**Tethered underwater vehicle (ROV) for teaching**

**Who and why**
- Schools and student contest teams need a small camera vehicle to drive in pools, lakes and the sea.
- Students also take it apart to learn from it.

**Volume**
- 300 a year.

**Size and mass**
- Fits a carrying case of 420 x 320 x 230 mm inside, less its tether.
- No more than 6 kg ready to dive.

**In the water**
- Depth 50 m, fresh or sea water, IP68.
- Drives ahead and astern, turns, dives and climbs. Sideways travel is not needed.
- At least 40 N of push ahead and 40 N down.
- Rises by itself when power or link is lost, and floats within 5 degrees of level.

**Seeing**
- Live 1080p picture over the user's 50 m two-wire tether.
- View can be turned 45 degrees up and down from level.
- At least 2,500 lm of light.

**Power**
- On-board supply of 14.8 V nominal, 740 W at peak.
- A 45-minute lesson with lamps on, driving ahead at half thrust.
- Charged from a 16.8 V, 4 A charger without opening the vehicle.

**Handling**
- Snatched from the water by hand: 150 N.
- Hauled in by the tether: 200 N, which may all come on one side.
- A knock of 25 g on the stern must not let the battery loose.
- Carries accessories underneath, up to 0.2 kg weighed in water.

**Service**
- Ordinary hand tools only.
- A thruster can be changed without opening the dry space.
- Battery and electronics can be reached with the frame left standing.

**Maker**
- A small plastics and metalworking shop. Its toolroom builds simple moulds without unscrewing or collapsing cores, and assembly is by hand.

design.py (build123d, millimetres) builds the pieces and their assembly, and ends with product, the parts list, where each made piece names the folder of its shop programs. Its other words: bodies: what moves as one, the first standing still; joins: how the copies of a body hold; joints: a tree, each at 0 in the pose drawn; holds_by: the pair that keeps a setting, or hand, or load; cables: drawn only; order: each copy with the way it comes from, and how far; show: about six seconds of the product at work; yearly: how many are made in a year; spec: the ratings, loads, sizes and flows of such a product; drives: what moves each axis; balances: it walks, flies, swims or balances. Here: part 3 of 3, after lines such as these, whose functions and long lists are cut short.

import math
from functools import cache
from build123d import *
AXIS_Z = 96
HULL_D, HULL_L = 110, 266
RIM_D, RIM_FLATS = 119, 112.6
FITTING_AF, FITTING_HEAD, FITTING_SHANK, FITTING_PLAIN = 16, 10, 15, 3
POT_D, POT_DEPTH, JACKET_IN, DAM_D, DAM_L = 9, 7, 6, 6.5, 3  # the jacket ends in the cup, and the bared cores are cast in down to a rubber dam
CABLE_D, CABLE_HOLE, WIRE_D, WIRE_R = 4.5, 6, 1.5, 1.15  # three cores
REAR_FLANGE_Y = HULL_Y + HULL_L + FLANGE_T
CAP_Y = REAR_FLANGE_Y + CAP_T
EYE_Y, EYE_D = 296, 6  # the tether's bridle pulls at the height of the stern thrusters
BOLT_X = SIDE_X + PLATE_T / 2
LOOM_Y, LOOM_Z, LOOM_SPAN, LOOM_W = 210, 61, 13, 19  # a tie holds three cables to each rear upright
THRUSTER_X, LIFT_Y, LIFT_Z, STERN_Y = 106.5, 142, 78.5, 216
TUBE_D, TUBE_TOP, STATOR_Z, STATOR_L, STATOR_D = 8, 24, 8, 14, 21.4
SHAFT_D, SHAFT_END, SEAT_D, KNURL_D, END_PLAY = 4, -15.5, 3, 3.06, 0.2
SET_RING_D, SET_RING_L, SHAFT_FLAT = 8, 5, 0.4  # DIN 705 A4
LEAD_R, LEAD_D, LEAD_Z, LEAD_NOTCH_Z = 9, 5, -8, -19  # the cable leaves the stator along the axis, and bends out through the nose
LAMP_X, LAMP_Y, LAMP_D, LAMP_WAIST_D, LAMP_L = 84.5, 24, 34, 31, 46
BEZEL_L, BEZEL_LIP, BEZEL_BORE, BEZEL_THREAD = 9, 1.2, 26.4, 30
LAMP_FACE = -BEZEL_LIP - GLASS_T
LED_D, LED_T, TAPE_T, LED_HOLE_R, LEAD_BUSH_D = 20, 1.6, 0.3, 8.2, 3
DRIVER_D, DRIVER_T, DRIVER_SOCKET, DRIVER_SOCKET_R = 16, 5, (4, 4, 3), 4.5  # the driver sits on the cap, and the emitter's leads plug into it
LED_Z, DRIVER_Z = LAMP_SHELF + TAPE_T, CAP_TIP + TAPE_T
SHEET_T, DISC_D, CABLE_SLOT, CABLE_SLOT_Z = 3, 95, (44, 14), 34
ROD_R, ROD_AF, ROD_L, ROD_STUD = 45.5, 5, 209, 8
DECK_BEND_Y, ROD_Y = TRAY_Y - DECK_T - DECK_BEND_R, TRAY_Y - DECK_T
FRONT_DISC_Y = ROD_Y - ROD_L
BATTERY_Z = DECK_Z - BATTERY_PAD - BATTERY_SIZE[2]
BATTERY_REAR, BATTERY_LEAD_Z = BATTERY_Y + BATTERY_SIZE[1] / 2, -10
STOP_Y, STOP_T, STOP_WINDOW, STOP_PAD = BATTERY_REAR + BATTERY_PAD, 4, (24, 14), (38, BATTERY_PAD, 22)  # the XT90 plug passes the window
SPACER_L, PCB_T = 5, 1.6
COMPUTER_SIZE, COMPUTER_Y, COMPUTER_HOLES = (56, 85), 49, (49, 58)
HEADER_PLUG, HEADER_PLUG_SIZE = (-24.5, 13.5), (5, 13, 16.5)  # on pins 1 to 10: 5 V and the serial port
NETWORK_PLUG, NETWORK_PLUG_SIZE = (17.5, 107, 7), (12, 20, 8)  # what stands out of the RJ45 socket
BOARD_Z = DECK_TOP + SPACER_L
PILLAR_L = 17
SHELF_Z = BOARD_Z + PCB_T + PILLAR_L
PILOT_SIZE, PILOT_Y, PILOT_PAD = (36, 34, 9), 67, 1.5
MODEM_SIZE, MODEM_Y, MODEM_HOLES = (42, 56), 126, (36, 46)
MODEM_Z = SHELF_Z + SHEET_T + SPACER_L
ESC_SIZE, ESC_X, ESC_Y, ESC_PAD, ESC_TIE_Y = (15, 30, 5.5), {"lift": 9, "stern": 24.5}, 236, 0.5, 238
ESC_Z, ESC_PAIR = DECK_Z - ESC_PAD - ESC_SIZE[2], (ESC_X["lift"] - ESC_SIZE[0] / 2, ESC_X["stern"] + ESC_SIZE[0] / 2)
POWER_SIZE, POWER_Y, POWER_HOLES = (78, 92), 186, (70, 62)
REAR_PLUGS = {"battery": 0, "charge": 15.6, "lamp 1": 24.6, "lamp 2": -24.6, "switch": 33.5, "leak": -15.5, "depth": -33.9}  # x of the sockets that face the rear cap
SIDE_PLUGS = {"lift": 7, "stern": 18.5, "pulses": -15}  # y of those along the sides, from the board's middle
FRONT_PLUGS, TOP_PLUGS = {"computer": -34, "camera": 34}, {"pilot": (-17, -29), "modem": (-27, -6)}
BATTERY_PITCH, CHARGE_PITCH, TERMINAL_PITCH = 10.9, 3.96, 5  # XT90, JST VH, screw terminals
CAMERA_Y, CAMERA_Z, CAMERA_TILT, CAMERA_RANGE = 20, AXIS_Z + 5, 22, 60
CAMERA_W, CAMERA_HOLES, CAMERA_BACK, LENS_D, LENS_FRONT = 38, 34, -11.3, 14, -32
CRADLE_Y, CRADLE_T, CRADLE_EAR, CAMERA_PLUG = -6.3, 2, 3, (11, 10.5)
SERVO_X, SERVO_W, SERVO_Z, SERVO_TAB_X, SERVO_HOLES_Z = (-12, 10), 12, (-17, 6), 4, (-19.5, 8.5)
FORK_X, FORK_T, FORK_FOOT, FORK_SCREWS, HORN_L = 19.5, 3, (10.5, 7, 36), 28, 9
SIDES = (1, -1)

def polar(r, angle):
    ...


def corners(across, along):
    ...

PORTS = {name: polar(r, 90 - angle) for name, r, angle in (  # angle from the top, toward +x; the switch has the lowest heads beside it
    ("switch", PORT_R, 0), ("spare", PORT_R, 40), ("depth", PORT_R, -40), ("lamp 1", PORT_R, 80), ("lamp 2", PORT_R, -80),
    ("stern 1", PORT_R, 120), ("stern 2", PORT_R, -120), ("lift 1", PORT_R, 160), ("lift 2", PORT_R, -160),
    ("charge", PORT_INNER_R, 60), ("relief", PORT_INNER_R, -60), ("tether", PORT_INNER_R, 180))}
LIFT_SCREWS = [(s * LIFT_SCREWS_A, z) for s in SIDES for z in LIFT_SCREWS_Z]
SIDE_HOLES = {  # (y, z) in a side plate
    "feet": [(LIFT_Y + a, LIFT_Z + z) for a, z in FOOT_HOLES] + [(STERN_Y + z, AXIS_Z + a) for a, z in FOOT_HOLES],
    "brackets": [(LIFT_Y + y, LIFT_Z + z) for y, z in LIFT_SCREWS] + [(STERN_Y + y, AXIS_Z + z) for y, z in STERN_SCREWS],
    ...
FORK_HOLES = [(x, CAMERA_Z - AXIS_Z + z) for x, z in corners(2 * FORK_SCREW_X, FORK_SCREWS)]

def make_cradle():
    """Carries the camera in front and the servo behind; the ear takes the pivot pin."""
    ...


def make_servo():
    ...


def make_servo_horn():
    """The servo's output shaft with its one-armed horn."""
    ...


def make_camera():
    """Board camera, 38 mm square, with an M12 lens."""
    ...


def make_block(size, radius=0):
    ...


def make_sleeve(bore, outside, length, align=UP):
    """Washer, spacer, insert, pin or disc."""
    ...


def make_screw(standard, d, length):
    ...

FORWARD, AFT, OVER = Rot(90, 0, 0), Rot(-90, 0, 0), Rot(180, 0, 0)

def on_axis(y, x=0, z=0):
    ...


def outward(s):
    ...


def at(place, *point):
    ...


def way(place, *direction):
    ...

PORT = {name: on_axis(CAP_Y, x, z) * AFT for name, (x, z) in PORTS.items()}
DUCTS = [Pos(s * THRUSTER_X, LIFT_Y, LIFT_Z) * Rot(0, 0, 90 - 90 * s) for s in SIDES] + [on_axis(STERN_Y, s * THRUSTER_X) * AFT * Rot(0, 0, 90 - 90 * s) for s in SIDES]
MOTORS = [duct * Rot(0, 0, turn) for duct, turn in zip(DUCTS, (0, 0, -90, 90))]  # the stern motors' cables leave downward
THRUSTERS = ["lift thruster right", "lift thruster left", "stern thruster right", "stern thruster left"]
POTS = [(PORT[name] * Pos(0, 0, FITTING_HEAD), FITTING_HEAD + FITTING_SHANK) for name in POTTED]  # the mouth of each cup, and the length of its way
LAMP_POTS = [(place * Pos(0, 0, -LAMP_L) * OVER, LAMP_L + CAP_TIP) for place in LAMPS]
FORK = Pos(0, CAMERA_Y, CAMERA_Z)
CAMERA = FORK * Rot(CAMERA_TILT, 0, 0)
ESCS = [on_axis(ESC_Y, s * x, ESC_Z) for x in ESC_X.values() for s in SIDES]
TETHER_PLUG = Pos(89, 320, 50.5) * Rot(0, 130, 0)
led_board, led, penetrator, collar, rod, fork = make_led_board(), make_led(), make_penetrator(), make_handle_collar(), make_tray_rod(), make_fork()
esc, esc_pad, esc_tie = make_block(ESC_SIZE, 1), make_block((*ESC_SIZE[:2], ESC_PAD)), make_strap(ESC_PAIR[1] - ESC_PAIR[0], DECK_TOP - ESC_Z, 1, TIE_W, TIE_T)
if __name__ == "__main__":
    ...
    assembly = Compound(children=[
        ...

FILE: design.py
        *[place * Pos(0, 0, ESC_SIZE[2]) * esc_pad for place in ESCS],  # Controller pad
        *[on_axis(ESC_TIE_Y, s * sum(ESC_PAIR) / 2, ESC_Z) * esc_tie for s in SIDES],  # Controller tie
        on_axis(ROD_Y - 1.5, 0, -47) * make_block((10, 3, 7)),  # Leak probe-1
        *[FORK * Rot(0, 90 - 90 * s, 0) * fork for s in SIDES],  # Camera fork
        *[on_axis(FRONT_DISC_Y - SHEET_T - FORK_FOOT[1], x, z) * FORWARD * make_screw("ISO4762", 3, 10) for x, z in FORK_HOLES],  # Fork screw
        FORK * make_servo_horn(),  # Servo horn-1
        *[FORK * Pos(FORK_X + FORK_T, y, 0) * outward(1) * make_screw("ISO7045", 2.5, 6) for y in (0, HORN_L)],  # Horn screw, nylon patch
        CAMERA * make_cradle(),  # Camera cradle-1
        CAMERA * make_servo(),  # Tilt servo-1
        *[CAMERA * Pos(SERVO_TAB_X + 2, 0, z) * outward(1) * make_screw("TAPPING", 2.2, 6.5) for z in SERVO_HOLES_Z],  # Camera screw
        *[CAMERA * Pos(x, CAMERA_BACK - PCB_T, z) * FORWARD * make_screw("TAPPING", 2.2, 6.5) for x, z in corners(CAMERA_HOLES, CAMERA_HOLES)],  # Camera screw
        CAMERA * Pos(-FORK_X - FORK_T - 0.5, 0, 0) * outward(1) * make_sleeve(0, 3, 10),  # Pivot pin-1
        CAMERA * make_camera(),  # Camera-1
    ])


def made(folder, material, finish, **more):
    return {"folder": folder, "material": material, "finish": finish, **more}


def unit(name, material, finish, grams, **more):
    return {"bought": name, "material": material, "finish": finish, "grams": grams, **more}


def standard(name, finish="stainless steel"):
    return {"bought": name, "finish": finish}


def thread(male, d, pitch, start, end):
    return {"male": male, "d": d, "pitch": pitch, "from": list(start), "to": list(end)}


ALLOY, SHEET_ALLOY, CAST_ALLOY, STAINLESS = "aluminium 6061-T6", "aluminium 5052-H32", "aluminium A356", "stainless steel 316"
ANODISED, BLACK, COATED = "#2a2c30 anodised aluminium", "#202124 plastic", "#2b2c2e paint"
M10 = [thread(True, 10, 1, (0, 0, -FITTING_PLAIN), (0, 0, -FITTING_SHANK))]
# Screws that turn or shake are locked by a nylon patch, as liquid thread lock cracks polycarbonate.
HANDLE_SCREW, FOOT_SCREW, BRACKET_SCREW, SET_SCREW, PROP_SCREW, HORN_SCREW, LAMP_SCREW = (f"{name} screw, nylon patch" for name in ("Handle", "Foot", "Bracket", "Set", "Propeller", "Horn", "Lamp"))
pieces = {
    "Hull": made("hull", "PC", BLACK),
    "Front flange": made("front_flange", ALLOY, ANODISED),
    "Rear flange": made("rear_flange", ALLOY, ANODISED),
    "Dome": made("dome", "PC", "clear"),
    "Dome ring": made("dome_ring", ALLOY, ANODISED),
    "Rear cap": made("rear_cap", ALLOY, ANODISED),
    "Penetrator": made("penetrator", ALLOY, ANODISED, threads=M10),
    "Blank plug": made("blank_plug", ALLOY, ANODISED, threads=M10),
    "Right side plate": made("side_plate_right", "HDPE", BLACK),
    "Left side plate": made("side_plate_left", "HDPE", BLACK),
    "Floor plate": made("floor_plate", "HDPE", BLACK),
    "Accessory pad": made("accessory_pad", STAINLESS, COATED),  # steel, to lower the centre of mass
    "Hull clamp": made("hull_clamp", ALLOY, ANODISED),
    "Ballast": made("ballast", STAINLESS, COATED),
    "Trim block": made("trim_block", CAST_ALLOY, COATED),  # the rear pair is light, which brings weight and buoyancy in line with the lift thrusters
    "Float": made("float", "foam", "#ee1410 paint"),  # rigid cross-linked PVC foam of 150 kg/m3, which bears 3 MPa
    "Handle": made("handle", STAINLESS, "chrome"),  # polished, not plated
    "Handle collar": made("handle_collar", ALLOY, "#e01812 anodised aluminium"),
    "Handle strip": made("handle_strip", ALLOY, ANODISED),
    "Lift bracket": made("lift_bracket", SHEET_ALLOY, ANODISED),
    "Stern bracket": made("stern_bracket", SHEET_ALLOY, ANODISED),
    "Duct": made("duct", "PC", BLACK),
    "Motor base": made("motor_base", "PC", BLACK),
    "Nose cone": made("nose_cone", "PC", BLACK),
    "Right-hand propeller": made("propeller_right", "PC", BLACK),
    "Left-hand propeller": made("propeller_left", "PC", BLACK),
    "Rotor bell": made("rotor_bell", ALLOY, ANODISED),
    "Shaft": made("shaft", STAINLESS, "stainless steel"),
    "Lamp body": made("lamp_body", ALLOY, ANODISED, threads=[thread(True, BEZEL_THREAD, 1, (0, 0, LAMP_FACE), (0, 0, 1 - BEZEL_L))]),
    "Bezel": made("bezel", ALLOY, ANODISED, threads=[thread(False, BEZEL_THREAD, 1, (0, 0, -BEZEL_L), (0, 0, LAMP_FACE + 0.6))]),
    "Reflector": made("reflector", ALLOY, "#55555c anodised aluminium"),
    "Lamp cap": made("lamp_cap", ALLOY, ANODISED),
    "Lamp saddle": made("lamp_saddle", "PA12", BLACK),
    "Front disc": made("front_disc", STAINLESS, "blackened steel"),
    "Tray guide": made("tray_guide", "acetal (POM)", BLACK),
    "Battery stop": made("battery_stop", "PA12", BLACK),
    "Deck": made("deck", SHEET_ALLOY, ANODISED),
    "Shelf": made("shelf", "ABS", BLACK),
    "Tray rod": made("tray_rod", ALLOY, ANODISED, threads=[thread(True, 3, 0.5, (0, 0, -1), (0, 0, -ROD_STUD))]),
    "Camera cradle": made("camera_cradle", "PA12", BLACK),
    "Camera fork": made("camera_fork", "PA12", BLACK),
    "Power board": made("power_board", "FR4", "green"),
    "Stator": unit("flooded brushless outrunner motor 2214, 9 teeth, 12 poles, 450 rpm/V, 14.8 V 150 W, coated", "electrical steel M270-35A", "copper", 30),
    "Rotor": unit("flooded brushless outrunner motor 2214, 9 teeth, 12 poles, 450 rpm/V, 14.8 V 150 W, coated", "stainless steel 430", "blackened steel", 22),
    "Shaft bearing": unit("flanged plain bearing 4 x 5.5 x 5 for running in water, carbon-filled PPS, grooved flange", "PPS", "#3a3a3c plastic", 0.1),
    "Thrust washer": unit("polished stainless thrust washer 3.2 x 8 x 0.5", STAINLESS, "stainless steel", 0.2),
    "Shaft collar": unit("stainless shaft collar DIN 705 A4", STAINLESS, "stainless steel", 1.4, threads=[thread(False, 2.5, 0.45, (SET_RING_D / 2, 0, SET_RING_L / 2), (SHAFT_D / 2, 0, SET_RING_L / 2))]),
    "Battery": unit("lithium polymer battery 4S 14.8 V 9 Ah 133 Wh, with 60 A protection and balancing board, thermistor and XT90 lead", "lithium polymer", "#2d4f9e plastic", 720),
    "Battery pad": unit("self-adhesive non-slip pad 150 x 38 x 2.5", "foam", "black rubber", 3),
    "Battery buffer": unit("self-adhesive non-slip pad 38 x 36 x 2.5", "foam", "black rubber", 0.7),
    "Stop pad": unit("self-adhesive non-slip pad 38 x 22 x 2.5", "foam", "black rubber", 0.4),
    "Battery strap": unit("hook-and-loop strap 16 wide", "fabric", "black fabric", 3, flexible=True),
    "Computer": unit("single-board computer 85 x 56, 5 V 6 W", "FR4", "#1f7a3d plastic", 46),
    "Flight controller": unit("open-source flight controller with inertial unit, 5 V 1.5 W", "ABS", "#d9d9d9 plastic", 16),
    "Damping pad": unit("double-sided damping pad 30 x 30 x 1.5", "foam", "black rubber", 0.5),
    "Tether board": unit("two-wire Ethernet tether board with two-port switch, 7 to 28 V 2.5 W", "FR4", "#1d4f91 plastic", 28),
    "Speed controller": unit("reversible sensorless brushless speed controller 20 A, 7 to 26 V", "FR4", "#1d4f91 plastic", 8),
    "Controller pad": unit("double-sided thermal pad 15 x 30 x 0.5, 3 W/m K", "silicone", "#d9d9d9 plastic", 0.5),
    "Controller tie": unit("nylon cable tie 3.6 wide", "PA6", BLACK, 0.4, flexible=True),
    "Loom tie": unit("nylon cable tie 3.6 wide, black, 100 long", "PA6", BLACK, 0.4, flexible=True),
    "Lamp tie": unit("nylon cable tie 3.6 wide, black, 150 long", "PA6", BLACK, 0.6, flexible=True),
    "Leak probe": unit("self-adhesive leak sensor probe", "FR4", "#d9d9d9 plastic", 0.3),
    "Camera": unit("network board camera 38 x 38, 2 megapixels 1080p, M12 lens, 5 V 1.5 W", "FR4", "#26272b plastic", 18),
    "Tilt servo": unit("metal-geared micro servo 5 V, 0.2 N m, with potentiometer", "ABS", "#26272b plastic", 12),
    "Servo horn": unit("metal-geared micro servo 5 V, 0.2 N m, with potentiometer", ALLOY, "aluminium", 1.5, threads=[thread(False, 2.5, 0.45, (FORK_X, y, 0), (FORK_X - 3.5, y, 0)) for y in (0, HORN_L)]),
    "LED board": unit("LED module 12 V 13 W 1500 lm on a 20 mm aluminium board", ALLOY, "#e8e4f0 paint", 1.5),
    "LED": unit("LED module 12 V 13 W 1500 lm on a 20 mm aluminium board", "silicone", "#e3dc10 plastic", 0.2),
    "Lamp driver": unit("LED driver 1.1 A with PWM dimming and thermal foldback at 70 C, 13 to 24 V, keyed two-pole output socket", "FR4", "#1f7a3d plastic", 2),  # it dims the lamp out of the water
    "Lead bush": unit("silicone sleeving grommet 2.2 x 3 x 3", "silicone", "white rubber", 0.02),
    "Lamp window": unit("toughened glass disc 28.4 x 3", "glass", "clear", 4.8),

    "Relief valve": unit("bulkhead pressure relief valve M10 x 1, opens outward at 0.5 bar, with port for the vacuum test", ALLOY, ANODISED, 11, threads=M10),
    "Depth sensor": unit("bulkhead depth and temperature sensor 30 bar M10 x 1, I2C 3.3 V", ALLOY, ANODISED, 8, threads=M10),
    "Charging socket": unit("bulkhead charging socket with sealing cap M10 x 1, 2 pins 5 A", ALLOY, ANODISED, 16, threads=M10),
    "Switch": unit("sealed rotary bulkhead changeover switch M10 x 1 with detent, 24 V 1 A", ALLOY, ANODISED, 10, threads=M10),
    "Switch knob": unit("sealed rotary bulkhead changeover switch M10 x 1 with detent, 24 V 1 A", ALLOY, "#e01812 anodised aluminium", 8),
    "Port nut": unit("aluminium bulkhead nut M10 x 1, 14 across flats, 5 high", ALLOY, ANODISED, 1.4, threads=[thread(False, 10, 1, (0, 0, 0), (0, 0, 5))]),
    "Lamp potting": unit("marine epoxy potting resin", "epoxy resin", BLACK, 0.6),
    "Thermal tape": unit("double-sided thermal pad 20 x 0.3, 1.5 W/m K", "silicone", "#d9d9d9 plastic", 0.2),
    "Driver tape": unit("double-sided thermal pad ring 7 x 16 x 0.3, 1.5 W/m K", "silicone", "#d9d9d9 plastic", 0.1),
    "Potting": unit("marine epoxy potting resin", "epoxy resin", BLACK, 0.6),
    "Potting dam": unit("rubber sealing insert 6.5 x 3 with three holes of 1.5", "rubber NBR", "black rubber", 0.1),
    "Rod spacer": unit("aluminium spacer 3.2 x 6 x 2", ALLOY, "aluminium", 0.1),
    "Guide sleeve": unit("stainless spacer 3.2 x 4.5 x 3", STAINLESS, "stainless steel", 0.2),  # the rods' screws clamp steel, not the acetal
    "Clamp liner": unit("self-adhesive ribbed EPDM clamp liner 12 x 2.5, 50 Shore A", "rubber EPDM", "black rubber", 2),
    "Float spacer": unit("anodised aluminium spacer 4.2 x 8 x 3", ALLOY, ANODISED, 0.3),
    "Float sleeve": unit("anodised aluminium spacer 4.3 x 6 x 34", ALLOY, ANODISED, 1.3),
    "Wide washer": unit("stainless washer ISO 7093 M4, 4.3 x 12 x 1", STAINLESS, "stainless steel", 0.8),
    "Spacer": unit("nylon hexagon spacer M2.5 x 5, tapped through", "PA6", "white plastic", 0.1, threads=[thread(False, 2.5, 0.45, (0, 0, 0), (0, 0, SPACER_L))]),
    "Board screw": unit("nylon pan head screw M2.5 x 12", "PA6", "white plastic", 0.1, threads=[thread(True, 2.5, 0.45, (0, 0, 0), (0, 0, -12))]),  # no metal beside the battery
    "Pillar": unit("hexagon standoff M2.5 x 17, tapped through", "brass C360", "brass", 1.8, threads=[thread(False, 2.5, 0.45, (0, 0, 0), (0, 0, PILLAR_L))]),
    "Arm screw": unit("stainless countersunk tapping screw ISO 7050 ST2.2 x 9.5", STAINLESS, "stainless steel", 0.25, threads=[thread(True, 2.2, -0.8, (0, 0, -1), (0, 0, -9.5))]),
    # nitrile; the radial rings are stretched over their spigots, and drawn as they then sit
    "Hull O-ring": standard("ORING 96x2.5", "black rubber"), "Face O-ring": standard("ORING 89x2.5", "black rubber"), "Port O-ring": standard("ORING 10x1.5", "black rubber"),
    "Window O-ring": standard("ORING 23x1.5", "#17b890 rubber"), "Lamp O-ring": standard("ORING 18x1.5", "black rubber"),
    "Foot insert": standard("INSERT M3x4", "brass"), "Plate insert": standard("INSERT M3x4", "brass"),
    **{name: standard(size) for name, size in {
        "Lock screw": "ISO7380 M3x8", "Rim screw": "ISO4762 M3x10", "Clamp bolt": "ISO4762 M4x45", "Clamp nut": "ISO10511 M4",
        "Floor screw": "TAPPING 3.9x25", "Pad screw": "ISO4762 M3x20", "Pad nut": "ISO10511 M3", "Ballast screw": "ISO7380 M4x25", "Ballast washer": "ISO7089 M4", "Ballast nut": "ISO10511 M4",
        "Float washer": "ISO7089 M4", "Float bolt": "ISO4762 M4x80", "Float nut": "ISO10511 M4",
        "Nose screw": "TAPPING 2.2x9.5", "Saddle screw": "TAPPING 2.9x9.5", "Stop screw": "TAPPING 2.9x9.5", "Rod screw": "ISO4762 M3x12",
        "Shelf screw": "ISO7045 M2.5x8", "Board nut": "ISO4032 M2.5", "Fork screw": "ISO4762 M3x10",
        "Camera screw": "TAPPING 2.2x6.5", "Pivot pin": "ISO2338 3x10",
        HANDLE_SCREW: "ISO7380 M5x22", FOOT_SCREW: "ISO7380 M3x6", BRACKET_SCREW: "ISO7380 M3x10", SET_SCREW: "ISO4026 M2.5x3", PROP_SCREW: "ISO7045 M2x5", HORN_SCREW: "ISO7045 M2.5x6", LAMP_SCREW: "ISO4762 M2.5x12"}.items()}}


def copies(name, *numbers):
    """The copies of a piece from the first number to the last."""
    return [f"{name}-{k}" for k in range(numbers[0], numbers[-1] + 1)]


def share(name, each, k):
    """The copies of a piece that belong to unit k, counted from 0."""
    return copies(name, each * k + 1, each * (k + 1))


def propeller_of(k):
    return f"{('Right', 'Left')[k % 2]}-hand propeller-{k // 2 + 1}"


SIDE_PLATES, PLATE_INSERTS = ["Right side plate-1", "Left side plate-1"], len(SIDE_HOLES["brackets"])
bodies = {
    "hull": [],
    **{name: [f"{piece}-{k + 1}" for piece in ("Rotor", "Rotor bell", "Shaft", "Thrust washer", "Shaft collar", SET_SCREW)] + [propeller_of(k)] + share(PROP_SCREW, 2, k) for k, name in enumerate(THRUSTERS)},
    "camera": ["Camera cradle-1", "Tilt servo-1", "Camera-1", "Pivot pin-1", *copies("Camera screw", 1, 6)],
    "switch knob": ["Switch knob-1"]}

joins = [
    *[[f"Potting-{k}", f"Penetrator-{k}", "glue"] for k in range(1, 8)],
    *[[f"Lamp potting-{k}", f"Lamp cap-{k}", "glue"] for k in (1, 2)],
    *[[f"Potting dam-{k + 1}", way_through, "press"] for k, way_through in enumerate(copies("Penetrator", 1, 7) + copies("Lamp cap", 1, 2))],
    *[[f"Clamp liner-{k}", f"Hull clamp-{k}", "glue"] for k in range(1, 5)],
    *[[f"Clamp liner-{k}", "Hull-1", "clamp"] for k in range(1, 5)],
    *[[insert, f"Duct-{k + 1}", "press"] for k in range(4) for insert in share("Foot insert", 4, k)],  # knurled, and melted in with a hot tip
    *[[insert, plate, "press"] for k, plate in enumerate(SIDE_PLATES) for insert in share("Plate insert", PLATE_INSERTS, k)],  # from the inner face, so that the screws draw them into the plate
    *[[bearing, f"Motor base-{k + 1}", "press"] for k in range(4) for bearing in share("Shaft bearing", 2, k)],  # bell and collar shut their flanges in
    *[[f"{a}-{k}", f"{b}-{k}", how] for k in range(1, 5) for a, b, how in (("Stator", "Motor base", "glue"), ("Rotor", "Rotor bell", "glue"), ("Shaft", "Rotor bell", "press"))],
    *[[f"{tape}-{k}", f"{piece}-{k}", "glue"] for k in (1, 2) for tape, *sides in (("Thermal tape", "LED board", "Lamp body"), ("Driver tape", "Lamp driver", "Lamp cap")) for piece in sides],
    *[[f"Reflector-{k}", f"Lamp body-{k}", "press"] for k in (1, 2)],
    *[[f"LED-{k}", f"LED board-{k}", "solder"] for k in (1, 2)],
    *[[tie, f"{piece}-{k + 1}", "tie"] for k in range(2) for tie in share("Lamp tie", 2, k) for piece in ("Lamp body", "Lamp saddle")],
    *[[f"Controller tie-{k}", piece, "tie"] for k in (1, 2) for piece in (f"Speed controller-{k}", f"Speed controller-{k + 2}", "Deck-1")],
    *[[strap, piece, "tie"] for strap in copies("Battery strap", 1, 2) for piece in ("Battery-1", "Deck-1")],  # closed by hook and loop
    *[[f"Loom tie-{k + 1}", plate, "tie"] for k, plate in enumerate(SIDE_PLATES)],
    *[[f"Controller pad-{k}", piece, "glue"] for k in range(1, 5) for piece in (f"Speed controller-{k}", "Deck-1")],
    ["Battery pad-1", "Deck-1", "glue"], ["Battery buffer-1", "Front disc-1", "glue"], ["Stop pad-1", "Battery stop-1", "glue"], ["Damping pad-1", "Shelf-1", "glue"], ["Damping pad-1", "Flight controller-1", "glue"],
    ["Leak probe-1", "Deck-1", "glue"], ["Pivot pin-1", "Camera cradle-1", "glue"]]

# ---- Order of assembly
# The cap goes on last: until then each thruster and lamp only carries its own cable and penetrator. It lies open behind the hull while its leads are plugged in;
# their service loops are then folded into the stern of the tray, and it is swung shut.
# Service: a thruster comes off with its bracket, from outside, and its propeller is then four arm screws away. The battery is charged in place.
# For battery, fuses and boards the loom ties are cut and the cap is unscrewed, swung down and unplugged; without its two lock screws the rear flange is levered out and drawn aft with the tray.
RIGHT, LEFT, BACK, FRONT, ABOVE, BELOW = [1, 0, 0], [-1, 0, 0], [0, 1, 0], [0, -1, 0], [0, 0, 1], [0, 0, -1]


def put(what, side=None, travel=30):
    step = {"put": [what] if isinstance(what, str) else what}
    return {**step, "from": side, "travel": travel} if side else step


def laid(what, how):
    return {**put(what), "in_place": how}


def from_under_rail(what, run):
    """These come in between rail and skid, from the bow or the stern."""
    return {"put": what, "path": [[0, 0, -16], [0, run, 0]]}


def group(name, *steps):
    return {"group": name, "steps": list(steps)}


def thruster_steps(k):
    n, motor, duct = k + 1, MOTORS[k], DUCTS[k]
    tail, nose, inboard = way(motor, 0, 0, 1), way(motor, 0, 0, -1), way(duct, -1, 0, 0)
    upper, lower = share("Shaft bearing", 2, k)
    return [
        group(f"rotor {n}", put(f"Rotor bell-{n}"), put(f"Thrust washer-{n}", nose), put(f"Shaft-{n}", nose), put(f"Rotor-{n}", nose, 50), put(propeller_of(k), tail, 40), put(share(PROP_SCREW, 2, k), tail)),
        group(f"duct {n}", put(f"Duct-{n}"), put(share("Foot insert", 4, k), inboard), put(f"{('Lift', 'Stern')[k // 2]} bracket-{k % 2 + 1}", inboard), put(share(FOOT_SCREW, 4, k), inboard)),
        group(f"thruster {n}", put(f"Motor base-{n}"), put(upper, tail), put(lower, nose), put(f"Stator-{n}", tail, 50),  # its cable is threaded through the base first
              put(f"@rotor {n}", tail, 50), put(f"Shaft collar-{n}", nose), put(f"{SET_SCREW}-{n}", way(motor, 1, 0, 0), 40), put(f"Nose cone-{n}", nose), put(share("Nose screw", 2, k), nose),
              put(f"@duct {n}", tail, 50), *[put(screw, way(duct, *polar(1, 90 * i), 0)) for i, screw in enumerate(share("Arm screw", 4, k))])]


def side_steps(k):
    n, (outside, inside) = k + 1, ((RIGHT, LEFT), (LEFT, RIGHT))[k]
    return [
        group(f"lamp cap {n}", put(f"Lamp cap-{n}"), put(f"Potting dam-{len(POTS) + n}", FRONT), put(f"Driver tape-{n}", FRONT), put(f"Lamp driver-{n}", FRONT),  # the cores are soldered in, then potted
              laid(f"Lamp potting-{n}", "poured"), laid(f"Lamp O-ring-{n}", "opened")),
        group(f"lamp {n}", put(f"Lamp body-{n}"), put(f"Lead bush-{n}", FRONT), put(f"Thermal tape-{n}", FRONT), put([f"LED board-{n}", f"LED-{n}"], FRONT), put(f"Reflector-{n}", FRONT), put(f"Window O-ring-{n}", FRONT),
              put(f"Lamp window-{n}", FRONT), put(f"Bezel-{n}", FRONT), put(f"@lamp cap {n}", BACK), put(share(LAMP_SCREW, 3, k), BACK)),  # the emitter is plugged in with the cap 30 mm off
        group(f"side {n}", put(SIDE_PLATES[k]), put(share("Plate insert", PLATE_INSERTS, k), inside), put(f"Lamp saddle-{n}", outside), put(share("Saddle screw", 2, k), outside),
              put([*share("Ballast", 2, k), f"Trim block-{n}"], outside), put(share("Ballast screw", 3, k), outside), put(share("Ballast washer", 3, k), inside), put(share("Ballast nut", 3, k), inside))]


def outboard_steps(k):
    """Thrusters and lamp go on the finished frame; their cables are led aft, through the window."""
    n, outside, screws = k + 1, (RIGHT, LEFT)[k], share(BRACKET_SCREW, PLATE_INSERTS, k)
    return [put(f"@thruster {n}", outside, 60), put(screws[:len(LIFT_SCREWS)], outside, 80), put(f"@thruster {n + 2}", outside, 60), put(screws[len(LIFT_SCREWS):], outside, 80),
            put(f"@lamp {n}", outside, 40), laid(share("Lamp tie", 2, k), "tied")]


order = [
    *[step for k in range(4) for step in thruster_steps(k)],
    *[step for k in range(2) for step in side_steps(k)],
    *[group(f"cable end {k}", put(f"Penetrator-{k}"), put(f"Potting dam-{k}", FRONT), laid(f"Potting-{k}", "poured")) for k in range(1, 8)],
    group("dome end", put("Front flange-1"), laid(copies("Hull O-ring", 1, 2), "opened"), put("Face O-ring-1", FRONT), put("Dome-1", FRONT), put("Dome ring-1", FRONT, 60), put(copies("Rim screw", 1, 8), FRONT)),
    group("camera", put("Camera cradle-1"), put(["Tilt servo-1", "Servo horn-1"], RIGHT, 40), put(copies("Camera screw", 1, 2), RIGHT),
          put("Camera-1", way(CAMERA, 0, -1, 0)), put(copies("Camera screw", 3, 6), way(CAMERA, 0, -1, 0)), put("Pivot pin-1", LEFT),
          put("Camera fork-1", RIGHT), put(copies(HORN_SCREW, 1, 2), RIGHT), put("Camera fork-2", LEFT), put("Front disc-1", BACK), put(copies("Fork screw", 1, 4), FRONT, 70), put("Battery buffer-1", BACK)),
    group("shelf", put("Shelf-1"), put(copies("Board screw", 9, 12), BELOW), put(copies("Spacer", 9, 12), ABOVE), put("Damping pad-1", ABOVE), put("Flight controller-1", ABOVE),
          put("Tether board-1", ABOVE), put(copies("Board nut", 5, 8), ABOVE)),
    group("battery stop", put("Battery stop-1"), put("Stop pad-1", FRONT)),
    group("deck", put("Deck-1"), put(copies("Board screw", 1, 8), BELOW), put(copies("Spacer", 1, 8), ABOVE), put("Power board-1", ABOVE), put("Computer-1", ABOVE),
          put(copies("Pillar", 1, 4) + copies("Board nut", 1, 4), ABOVE), put("@shelf", ABOVE), put(copies("Shelf screw", 1, 4), ABOVE),
          put(copies("Controller pad", 1, 4), BELOW, 60), put(copies("Speed controller", 1, 4), BELOW, 60), laid(copies("Controller tie", 1, 2), "tied"),
          put("@battery stop", BELOW, 60), put(copies("Stop screw", 1, 2), BACK), put("Battery pad-1", BELOW), put("Battery-1", BELOW, 60), laid(copies("Battery strap", 1, 2), "tied"), put("Leak probe-1", FRONT)),
    group("tray", put("Rear flange-1"), laid(copies("Hull O-ring", 3, 4), "opened"), put(copies("Rod spacer", 1, 2), FRONT), put("@deck", FRONT), put(copies("Tray rod", 1, 4), FRONT, ROD_L + 10),
          put("@camera", FRONT), put("Tray guide-1", FRONT, 70), put(copies("Guide sleeve", 1, 4), FRONT, 70), put(copies("Rod screw", 1, 4), FRONT, 70)),
    *[group(f"clamp {k}", put(f"Hull clamp-{k}"), put(f"Clamp liner-{k}", (ABOVE, BELOW)[k % 2], 60)) for k in range(1, 5)],
    group("floor", put("Floor plate-1"), put("Accessory pad-1", BELOW), put(copies("Pad screw", 1, 4), BELOW), put(copies("Pad nut", 1, 4), ABOVE)),
    group("float", put("Float-1"), put(copies("Handle collar", 1, 2), ABOVE), put("Handle-1", ABOVE), put("Handle strip-1", BELOW, 50), put(copies(HANDLE_SCREW, 1, 2), BELOW, 70)),
    put("Hull-1"), put("@dome end", FRONT, 50), put(["Lock screw-1"], ABOVE), put(["Lock screw-2"], BELOW),
    put(["@clamp 1", "@clamp 3"], ABOVE, 60), put(["@clamp 2", "@clamp 4"], BELOW, 60), put("@side 1", RIGHT, 40), put("@side 2", LEFT, 40),
    put(copies("Clamp bolt", 1, 2), ABOVE, 80), from_under_rail(["Clamp nut-1", "Clamp nut-3"], -110),
    put("@floor", BELOW, 40), put(copies("Floor screw", 1, 2), RIGHT, 40), put(copies("Floor screw", 3, 4), LEFT, 40),
    put(copies("Float spacer", 1, 2), ABOVE, 60), put("@float", ABOVE, 60), put(copies("Float sleeve", 1, 4), ABOVE, 60), put(copies("Wide washer", 1, 4), ABOVE), put(copies("Float bolt", 1, 4), ABOVE, 110),
    from_under_rail(copies("Float washer", 1, 2), -110), from_under_rail(copies("Float nut", 1, 2), -110), from_under_rail(["Clamp nut-2", "Clamp nut-4"], 80),
    put("@tray", BACK, HULL_L + 65), put("Lock screw-4", ABOVE, 70), put("Lock screw-3", BELOW),
    *[step for k in range(2) for step in outboard_steps(k)],
    group("rear cap", put("Rear cap-1"), put(copies("Port O-ring", 1, 12), BACK), put(["Blank plug-1", "Relief valve-1", "Depth sensor-1", "Charging socket-1"], BACK, 40), put(["Switch-1", "Switch knob-1"], BACK, 40),
          put([f"@cable end {k}" for k in range(1, 8)], BACK, 40), put(copies("Port nut", 1, 12), FRONT)),
    put("Face O-ring-2", BACK), {**put("@rear cap", BACK, 10), "turn": {"at": [0, REAR_FLANGE_Y, AXIS_Z - RIM_D / 2], "axis": RIGHT, "angle": -90}},
    put(copies("Rim screw", 9, 16), BACK, 40), laid(copies("Loom tie", 1, 2), "tied")]

# ---- Cables
BEND, BUNDLE_D = 3.1, 3.4  # a bend's radius in diameters; inside the hull the three cores run on in a sleeve
JACKET_END, FITTING_END = CAP_Y + FITTING_HEAD - JACKET_IN, CAP_Y - FITTING_SHANK
LOOP_Y, BOW_Z = CAP_Y + FITTING_HEAD + 16, -70  # the outside cables hang in a bow under the stern, which lets the cap swing down
BOARD_SIDE, BOARD_FRONT, BOARD_REAR, BOARD_TOP = POWER_SIZE[0] / 2, POWER_Y - POWER_SIZE[1] / 2, POWER_Y + POWER_SIZE[1] / 2, BOARD_Z + PCB_T
PLUG_Z, TERMINAL_Z, BATTERY_PLUG_Z, BATTERY_PLUG_END = BOARD_TOP + 2.5, BOARD_TOP + 3.5, BOARD_TOP + 5.2, BOARD_REAR + 18
ESC_FRONT, ESC_REAR, ESC_LEAD_Z = ESC_Y - ESC_SIZE[1] / 2, ESC_Y + ESC_SIZE[1] / 2, ESC_Z + ESC_SIZE[2] / 2
MODEM_FRONT, MODEM_REAR, MODEM_PLUG_Z = MODEM_Y - MODEM_SIZE[1] / 2, MODEM_Y + MODEM_SIZE[1] / 2, MODEM_Z + PCB_T + 3
PILOT_FRONT, PILOT_REAR, PILOT_PLUG_Z = PILOT_Y - PILOT_SIZE[1] / 2, PILOT_Y + PILOT_SIZE[1] / 2, SHELF_Z + SHEET_T + PILOT_PAD + PILOT_SIZE[2] / 2
HEADER_Y, HEADER_TOP = COMPUTER_Y + HEADER_PLUG[1], BOARD_TOP + HEADER_PLUG_SIZE[2]


def cable(d, colour, *points, s=1, start=()):
    """Points are (x, y, height above the hull's axis, direction); s = -1 mirrors them to the left side."""
    return {"d": d, "finish": f"{colour} rubber", "through": [*start, *[["hull", [s * x, y, AXIS_Z + z], [s * u, v, w]] for x, y, z, (u, v, w) in points]]}


def bends(d, *turns):
    """The points of a cable that runs straight between turns (x, y, height above the hull's axis) and is bent round each."""
    places = [Vector(turn) for turn in turns]
    ways = [(b - a).normalized() for a, b in zip(places, places[1:])]
    points = [(places[0], ways[0])]
    for turn, before, after in zip(places[1:], ways, ways[1:]):
        reach = BEND * d * math.tan(math.radians(before.get_angle(after)) / 2)
        points += [(turn - before * reach, before), (turn + after * reach, after)]
    points.append((places[-1], ways[-1]))
    apart = [points[0], *[b for a, b in zip(points, points[1:]) if (b[0] - a[0]).length > 0.3]]
    return [(*(round(v, 2) for v in place), [round(v, 3) for v in heading]) for place, heading in apart]


def lead(d, colour, *turns, s=1):
    return cable(d, colour, *bends(d, *turns), s=s)


def straight(d, finish, place, x, y, span):
    """A bared core, or a plug on a cable, along the z axis of a place."""
    return {"d": d, "finish": finish, "through": [["hull", at(place, x, y, z), way(place, 0, 0, math.copysign(1, span[1] - span[0]))] for z in span]}


def at_port(port, y, beside=0):
    return PORTS[port][0] + beside, y, PORTS[port][1]


def loop_into(port, x):
    """From the bottom of its bow, up behind the cap and into a penetrator."""
    return [(x, LOOP_Y, BOW_Z), at_port(port, LOOP_Y), at_port(port, JACKET_END)]


def service_loop(d, colour, port, leave, front, rear, socket, s=1):
    """A lead from the cap, folded back at the front turn and forward again at the rear one: the cap comes 100 mm off with it plugged in."""
    return lead(d, colour, at_port(port, FITTING_END), at_port(port, leave), front, (rear[0], front[1], rear[2]), rear, (socket[0], rear[1], socket[2]), socket, s=s)


def rear_socket(plug):
    return REAR_PLUGS[plug], BOARD_REAR, PLUG_Z


def into_rear(plug, run, beside=0):
    return [(REAR_PLUGS[plug] + beside, y, PLUG_Z) for y in (BOARD_REAR + run, BOARD_REAR)]


def out_of_top(plug, z):
    return [(TOP_PLUGS[plug][0], POWER_Y + TOP_PLUGS[plug][1], height) for height in (BOARD_TOP + 4, z)]


def on_camera(point, direction):
    return ["camera", at(CAMERA, *point), way(CAMERA, *direction)]


def controller_leads(name, s):
    """Supply from the controller's terminal block, down past the deck's edge; pulses from the socket on the left; both pass behind the battery's stop."""
    x, row, edge, inner = ESC_X[name], POWER_Y + SIDE_PLUGS[name], BOARD_SIDE + 7, name == "lift"
    supply = []
    for side, colour in zip(SIDES, ("black", "red")[::s]):
        y, end = row + side * TERMINAL_PITCH / 2, x + 3.5 + 1.5 * side
        behind = STOP_Y + STOP_T + 2.5 + 1.15 * side
        under = [(edge, y, -5), (30 + side, behind, -4), (end, behind, ESC_LEAD_Z)] if inner else [(edge, y, ESC_LEAD_Z), (end, y, ESC_LEAD_Z)]
        supply.append(lead(2.2, colour, (BOARD_SIDE - 1, y, TERMINAL_Z), (edge, y, TERMINAL_Z), *under, (end, ESC_FRONT, ESC_LEAD_Z), s=s))
    k, start = 2 * (not inner) + (s < 0), s * (x - 6.7)
    y, z = POWER_Y + SIDE_PLUGS["pulses"] + 2.5 * (k - 1.5), -16 - s * (0.7 if inner else 2)
    return [*supply, lead(1.2, "white", (start, ESC_FRONT, ESC_LEAD_Z), (start, ESC_FRONT - 4.2, ESC_LEAD_Z), (start, ESC_FRONT - 4.2, z), (-29, ESC_FRONT - 4.2, z), (-29, y, z),
                          (-BOARD_SIDE - 4.5, y, z), (-BOARD_SIDE - 4.5, y, PLUG_Z), (-BOARD_SIDE, y, PLUG_Z))]


def side_cables(s):
    lift_x, lift_z, stern_y, out = THRUSTER_X - LEAD_R, LIFT_Z + LEAD_Z - AXIS_Z, STERN_Y + LEAD_Z, 14
    return [
        lead(CABLE_D, "black", (lift_x, LIFT_Y, lift_z), (lift_x, LIFT_Y, lift_z - out), (54.3, LIFT_Y, lift_z - out), (54.3, LOOM_Y - 12, -37), (54.3, LOOM_Y + 12, -37), *loop_into("lift 1", 12), s=s),
        lead(CABLE_D, "black", (THRUSTER_X, stern_y, -LEAD_R), (THRUSTER_X, stern_y - out, -LEAD_R), (THRUSTER_X, stern_y - out, -37), (68.75, stern_y - out, -37), (68.75, LOOM_Y + 12, -37), (50, 255, -53),
             *loop_into("stern 1", 29), s=s),
        lead(CABLE_D, "black", (LAMP_X, LAMP_Y + LAMP_L - JACKET_IN, 0), (LAMP_X, LAMP_Y + LAMP_L + 9, 0), (77, 100, -25), (54.3, 118, -32.5), (54.3, LOOM_Y + 17, -32.5), *loop_into("lamp 1", 46), s=s),
        service_loop(BUNDLE_D, "black", "lift 1", 262, (11, 220, -35), (28, 262, -10), (ESC_X["lift"] + 1, ESC_REAR, ESC_LEAD_Z), s),
        service_loop(BUNDLE_D, "black", "stern 1", 269, (17, 231, -7), (4, 267, -25), (ESC_X["stern"], ESC_REAR, ESC_LEAD_Z), s),
        service_loop(BUNDLE_D, "black", "lamp 1", 267, (28, 234, 24), (6, 267, 39), rear_socket("lamp 1"), s),
        *controller_leads("lift", s), *controller_leads("stern", s)]


def emitter_lead(s, side, colour):
    """From the emitter through the shelf, once round the room behind it, and into the driver's socket."""
    beside, r, top = 0.55 * side, 7.5, DRIVER_Z + DRIVER_T
    high, low = top + 5 + beside, top + DRIVER_SOCKET[2] / 2 + beside
    turns = [(beside, LED_HOLE_R, LED_Z + 1), (beside, LED_HOLE_R, high), (r, 5, high), (r, -7, high), (-r, -7, low), (-r, DRIVER_SOCKET_R, low), (-DRIVER_SOCKET[0] / 2, DRIVER_SOCKET_R, low)]
    return lead(1, colour, *[(s * LAMP_X + x, LAMP_Y - z, y) for x, y, z in turns])


def from_camera(side):
    return [on_camera((CAMERA_PLUG[0] + 2 * side, CAMERA_BACK + 4, CAMERA_PLUG[1]), BACK)]


# Supply rails
#   VBAT  14.8 V (16.8 V full), 9 Ah battery with its own protection; 12 AWG leads and XT90; an 80 A fuse, which only a fault of the board itself opens.
#   VM    VBAT behind the 0.5 mR shunt and the switch stage, 50 A at most. Each branch has its fuse, so a fouled thruster leaves the others and the link alive:
#         four speed controllers (7 A at rated and 11.8 A at peak torque; 20 A blade fuses in holders, 16 AWG), two lamps (0.9 A each; 3 A),
#         tether board (0.2 A; 1 A), step-down converter (1.1 A; 2 A).
#   +5V   3 A step-down converter on the power board, 2.5 A at most: computer (1.2 A), flight controller (0.3 A), tilt servo (0.7 A stalled), camera (0.3 A; 0.75 A resettable fuse).
# Loads and inputs; a signal cable is drawn as one, with all its cores
#   Thrusters     one 20 A speed controller each; three cores of 0.75 mm2 through a penetrator to its bullet sockets; pulses from the flight controller by way of the power board. No brake or encoder.
#   Lamps         a driver in each lamp; supply and PWM in one cable from the power board.
#   Tilt servo    three-core lead from the flight controller; its own potentiometer.
#   Camera        5 V by a two-core lead from the power board; Ethernet from the tether board's second port, and the computer is on the first.
#   Sensors       depth (I2C), leak probe, current, voltage and temperature meet on the power board and reach the flight controller in one cable.
#   Tether        a pair and its drain wire, with a plug on each side of the cap; the 50 m lead, its bridle, its reel and the gamepad stay ashore.
#   Charging      16.8 V 4 A from the socket in the rear cap to VBAT, through a 5 A fuse and an ideal diode (20 to 35 mV, 0.15 W): the cells reach 4.19 V, where the battery's own board balances them.
#                 4.7 k across the diode shows the charger the pack's voltage, and gives a wet or shorted socket under 4 mA.
#   Stop          the rotary switch ties the switch stage's gates to their sources, which cuts every drive even if the board is wet; the flight controller disarms when the tether is silent.
cables = [
    *side_cables(1), *side_cables(-1),
    *[straight(WIRE_D, f"{colour} rubber", place, *polar(WIRE_R, 120 * k), (-JACKET_IN, -length - beyond)) for k, colour in enumerate(("red", "black", "white"))
      for pots, beyond in ((POTS, 0), (LAMP_POTS, TAPE_T)) for place, length in pots],
    *[lead(4.5, colour, (BATTERY_PITCH / 2, BOARD_REAR, BATTERY_PLUG_Z), (BATTERY_PITCH / 2, BATTERY_PLUG_END + 16, BATTERY_PLUG_Z), (BATTERY_PITCH / 2, BATTERY_PLUG_END + 16, BATTERY_LEAD_Z),
           (BATTERY_PITCH / 2, BATTERY_REAR, BATTERY_LEAD_Z), s=s) for s, colour in ((1, "red"), (-1, "black"))],
    *[straight(10, "#e3c410 plastic", on_axis(0, 0, BATTERY_PLUG_Z) * AFT, s * BATTERY_PITCH / 2, 0, (BOARD_REAR, BATTERY_PLUG_END)) for s in SIDES],
    *[lead(1.8, colour, at_port("charge", FITTING_END, side), at_port("charge", 266, side), *[(15 + side, y, z) for y, z in ((254, 42), (220, 42), (220, 28), (255, 28))],
           *into_rear("charge", 23, side * CHARGE_PITCH / 2)) for side, colour in zip(SIDES, ("red", "black"))],
    *[lead(1, colour, at_port("switch", FITTING_END, x), at_port("switch", 271, x), (4 + x, 225, 46.5), (4 + x, 225, 29), (6 + x, 271 - x, 29), *into_rear("switch", 39 - x, -x))
      for x, colour in ((-1.25, "brown"), (0, "blue"), (1.25, "orange"))],
    service_loop(2, "green", "depth", 266, (-4, 212, 29), (-34, 256, 28), rear_socket("depth")),
    lead(1.2, "white", (-3, ROD_Y - 1.5, -40), (-3, ROD_Y - 1.5, -34), (REAR_PLUGS["leak"], ROD_Y - 1.5, -20), *into_rear("leak", ROD_Y - 1.5 - BOARD_REAR)),
    cable(CABLE_D, "black", *bends(CABLE_D, *[(x, y, z - AXIS_Z) for x, y, z in (at(TETHER_PLUG, 0, 0, 0), at(TETHER_PLUG, 0, 0, -14))], at_port("tether", LOOP_Y + 5.5), at_port("tether", JACKET_END))),
    *[straight(d, finish, TETHER_PLUG, 0, 0, span) for d, finish, span in ((8.4, "#55555a rubber", (0, 22)), (10, "stainless steel", (22, 28)))],  # the plug moulded on the tether's pigtail
    lead(BUNDLE_D, "black", at_port("tether", FITTING_END), at_port("tether", 262), (0, 262, 35), (0, 178, 35), (-22, 178, 38), (-22, 208, 38),  # its service loop lies over the power board
         (0, 208, MODEM_PLUG_Z), (0, MODEM_REAR, MODEM_PLUG_Z)),
    straight(7, "white plastic", on_axis(0, 0, 35) * AFT, 0, 0, (BOARD_REAR, BATTERY_PLUG_END)),
    lead(2.5, "blue", *[(NETWORK_PLUG[0], COMPUTER_Y + NETWORK_PLUG[1] + run, BOARD_TOP + NETWORK_PLUG[2]) for run in (0, 9)], (9, MODEM_REAR + 11, MODEM_PLUG_Z), (9, MODEM_REAR, MODEM_PLUG_Z)),
    lead(2, "red", *out_of_top("modem", 28), (-9, MODEM_REAR + 12, MODEM_PLUG_Z), (-9, MODEM_REAR, MODEM_PLUG_Z)),
    lead(2.5, "grey", *out_of_top("pilot", 44.5), (-16, MODEM_FRONT, 44.5), (-14, PILOT_REAR + 4, PILOT_PLUG_Z + 1), (-14, PILOT_REAR, PILOT_PLUG_Z + 1)),
    lead(2, "red", (FRONT_PLUGS["computer"], BOARD_FRONT, TERMINAL_Z), (FRONT_PLUGS["computer"], 100, TERMINAL_Z), (-27, 86, 25), (HEADER_PLUG[0] - 1.2, 78, 37), (HEADER_PLUG[0] - 1.2, HEADER_Y - 4, 37), (HEADER_PLUG[0] - 1.2, HEADER_Y - 4, HEADER_TOP)),
    lead(1.5, "grey", (-PILOT_SIZE[0] / 2, 76, PILOT_PLUG_Z), (HEADER_PLUG[0] + 1.2, 76, PILOT_PLUG_Z), (HEADER_PLUG[0] + 1.2, HEADER_Y + 3.5, PILOT_PLUG_Z), (HEADER_PLUG[0] + 1.2, HEADER_Y + 3.5, HEADER_TOP)),
    cable(2, "black", (21, 18, 19, (0.85, 0.3, 0.4)), (24, 28, 25, (-0.4, 0.8, 0.45)),  # the bights of the camera's and the servo's leads give slack for the tilt
          (18, FRONT_DISC_Y - 4, 33, (0.1, 0.9, 0.35)), (21, 56, 38, BACK), (21, PILOT_REAR - 4, 39, BACK), (11, MODEM_FRONT, MODEM_PLUG_Z, BACK), start=from_camera(-1)),
    cable(2, "red", (22, 18, 15, (0.95, 0.3, 0.15)), (28, 27, 20, (-0.1, 0.8, 0.6)), (18, FRONT_DISC_Y - 4, 30, (-0.3, 0.95, 0)), (17, 56, 27, (0.15, 1, -0.15)),
          *[(FRONT_PLUGS["camera"], y, PLUG_Z, BACK) for y in (MODEM_FRONT, BOARD_FRONT)], start=from_camera(1)),
    *[cable(1, colour, (x, 19, 31, (0, 0.35, 1)), (x, FRONT_DISC_Y - 4, 36.5, BACK), (x, PILOT_FRONT, PILOT_PLUG_Z, BACK), start=[on_camera((x, 0, SERVO_Z[1]), ABOVE)]) for x, colour in ((-9.1, "brown"), (-8, "red"), (-6.9, "orange"))],
    {"d": 1, "finish": "red rubber",  # the camera's own lead to its day and night filter
     "through": [on_camera((-6, CAMERA_BACK - PCB_T - 3, 11), LEFT), on_camera((-14, -18, 19), ABOVE), on_camera((-9, -16, 28), (1, 0.4, 0)), on_camera((-3, CAMERA_BACK - PCB_T - 1.5, 18.5), BELOW)]},
    *[emitter_lead(s, side, colour) for s in SIDES for side, colour in zip(SIDES, ("red", "black"))]]

RUN = 2160  # a right-hand propeller that turns by -RUN throws the water toward its tail cone
product = {
    "name": "ZF-educational underwater ROV",
    "yearly": 300,
    "pieces": pieces,
    "bodies": bodies,
    "joins": joins,
    "joints": [
        *[{"name": name, "type": "hinge", "on": "hull", "moves": name, "at": at(place, 0, 0, STATOR_Z), "axis": way(place, 0, 0, 1)} for name, place in zip(THRUSTERS, MOTORS)],
        {"name": "camera tilt", "type": "hinge", "on": "hull", "moves": "camera", "at": at(FORK, 0, 0, 0), "axis": RIGHT, "range": [-CAMERA_RANGE - CAMERA_TILT, CAMERA_RANGE - CAMERA_TILT]},
        {"name": "main switch", "type": "hinge", "on": "hull", "moves": "switch knob", "at": at(PORT["switch"], 0, 0, 5), "axis": BACK, "range": [-90, 0], "holds_by": ["Switch-1", "Switch knob-1"]}],  # off to on
    "drives": [
        *[{"joint": name, "by": [f"Stator-{k + 1}", f"Rotor-{k + 1}"], "rated": 0.15, "peak": 0.25, "speed": 30000} for k, name in enumerate(THRUSTERS)],  # about 25 N of thrust at the rated torque, of which the guard rings take 3.5
        {"joint": "camera tilt", "by": ["Servo horn-1", "Tilt servo-1"], "rated": 0.07, "peak": 0.2, "speed": 500}],  # the horn stands still and the case turns
    "balances": True,  # it swims, and rises with about 1 N in fresh water
    "cables": cables,
    "order": order,
    "show": [
        {"light": True, "seconds": 0.5},
        {"move": {THRUSTERS[0]: -RUN, THRUSTERS[1]: RUN, "camera tilt": 35}, "seconds": 1.5},
        {"move": {THRUSTERS[2]: -RUN, THRUSTERS[3]: RUN, "camera tilt": -22}, "seconds": 1.5},
        {"move": {THRUSTERS[2]: -2 * RUN, THRUSTERS[3]: 0}, "seconds": 1},
        {"move": {THRUSTERS[0]: 0, THRUSTERS[1]: 0, "camera tilt": -75}, "seconds": 1.5},
        {"move": {"camera tilt": 0}, "seconds": 0.7}],
    "spec": {"size": [360, 290, 210], "grams": 5000, "depth_m": 50, "volts": 14.8, "watts": 740, "ip": 68, "use": "outdoor, wet",  # the watts are those with all four thrusters at their peak
             "loads": [{"on": "Handle-1", "newtons": 150, "way": ABOVE},  # snatched from the water
                       *[{"on": plate, "newtons": 200, "way": BACK, "at": [s * BOLT_X, EYE_Y, AXIS_Z]} for s, plate in zip(SIDES, SIDE_PLATES)],  # hauled in by the tether, on one leg of its bridle
                       {"on": "Battery stop-1", "newtons": 180, "way": BACK, "at": [0, STOP_Y, AXIS_Z + BATTERY_Z + 2 + STOP_PAD[2] / 2]},  # the pack, in a knock of 25 g on the stern
                       {"on": "Motor base-3", "newtons": 30, "way": FRONT}]}}  # full thrust; the four thrusters are alike
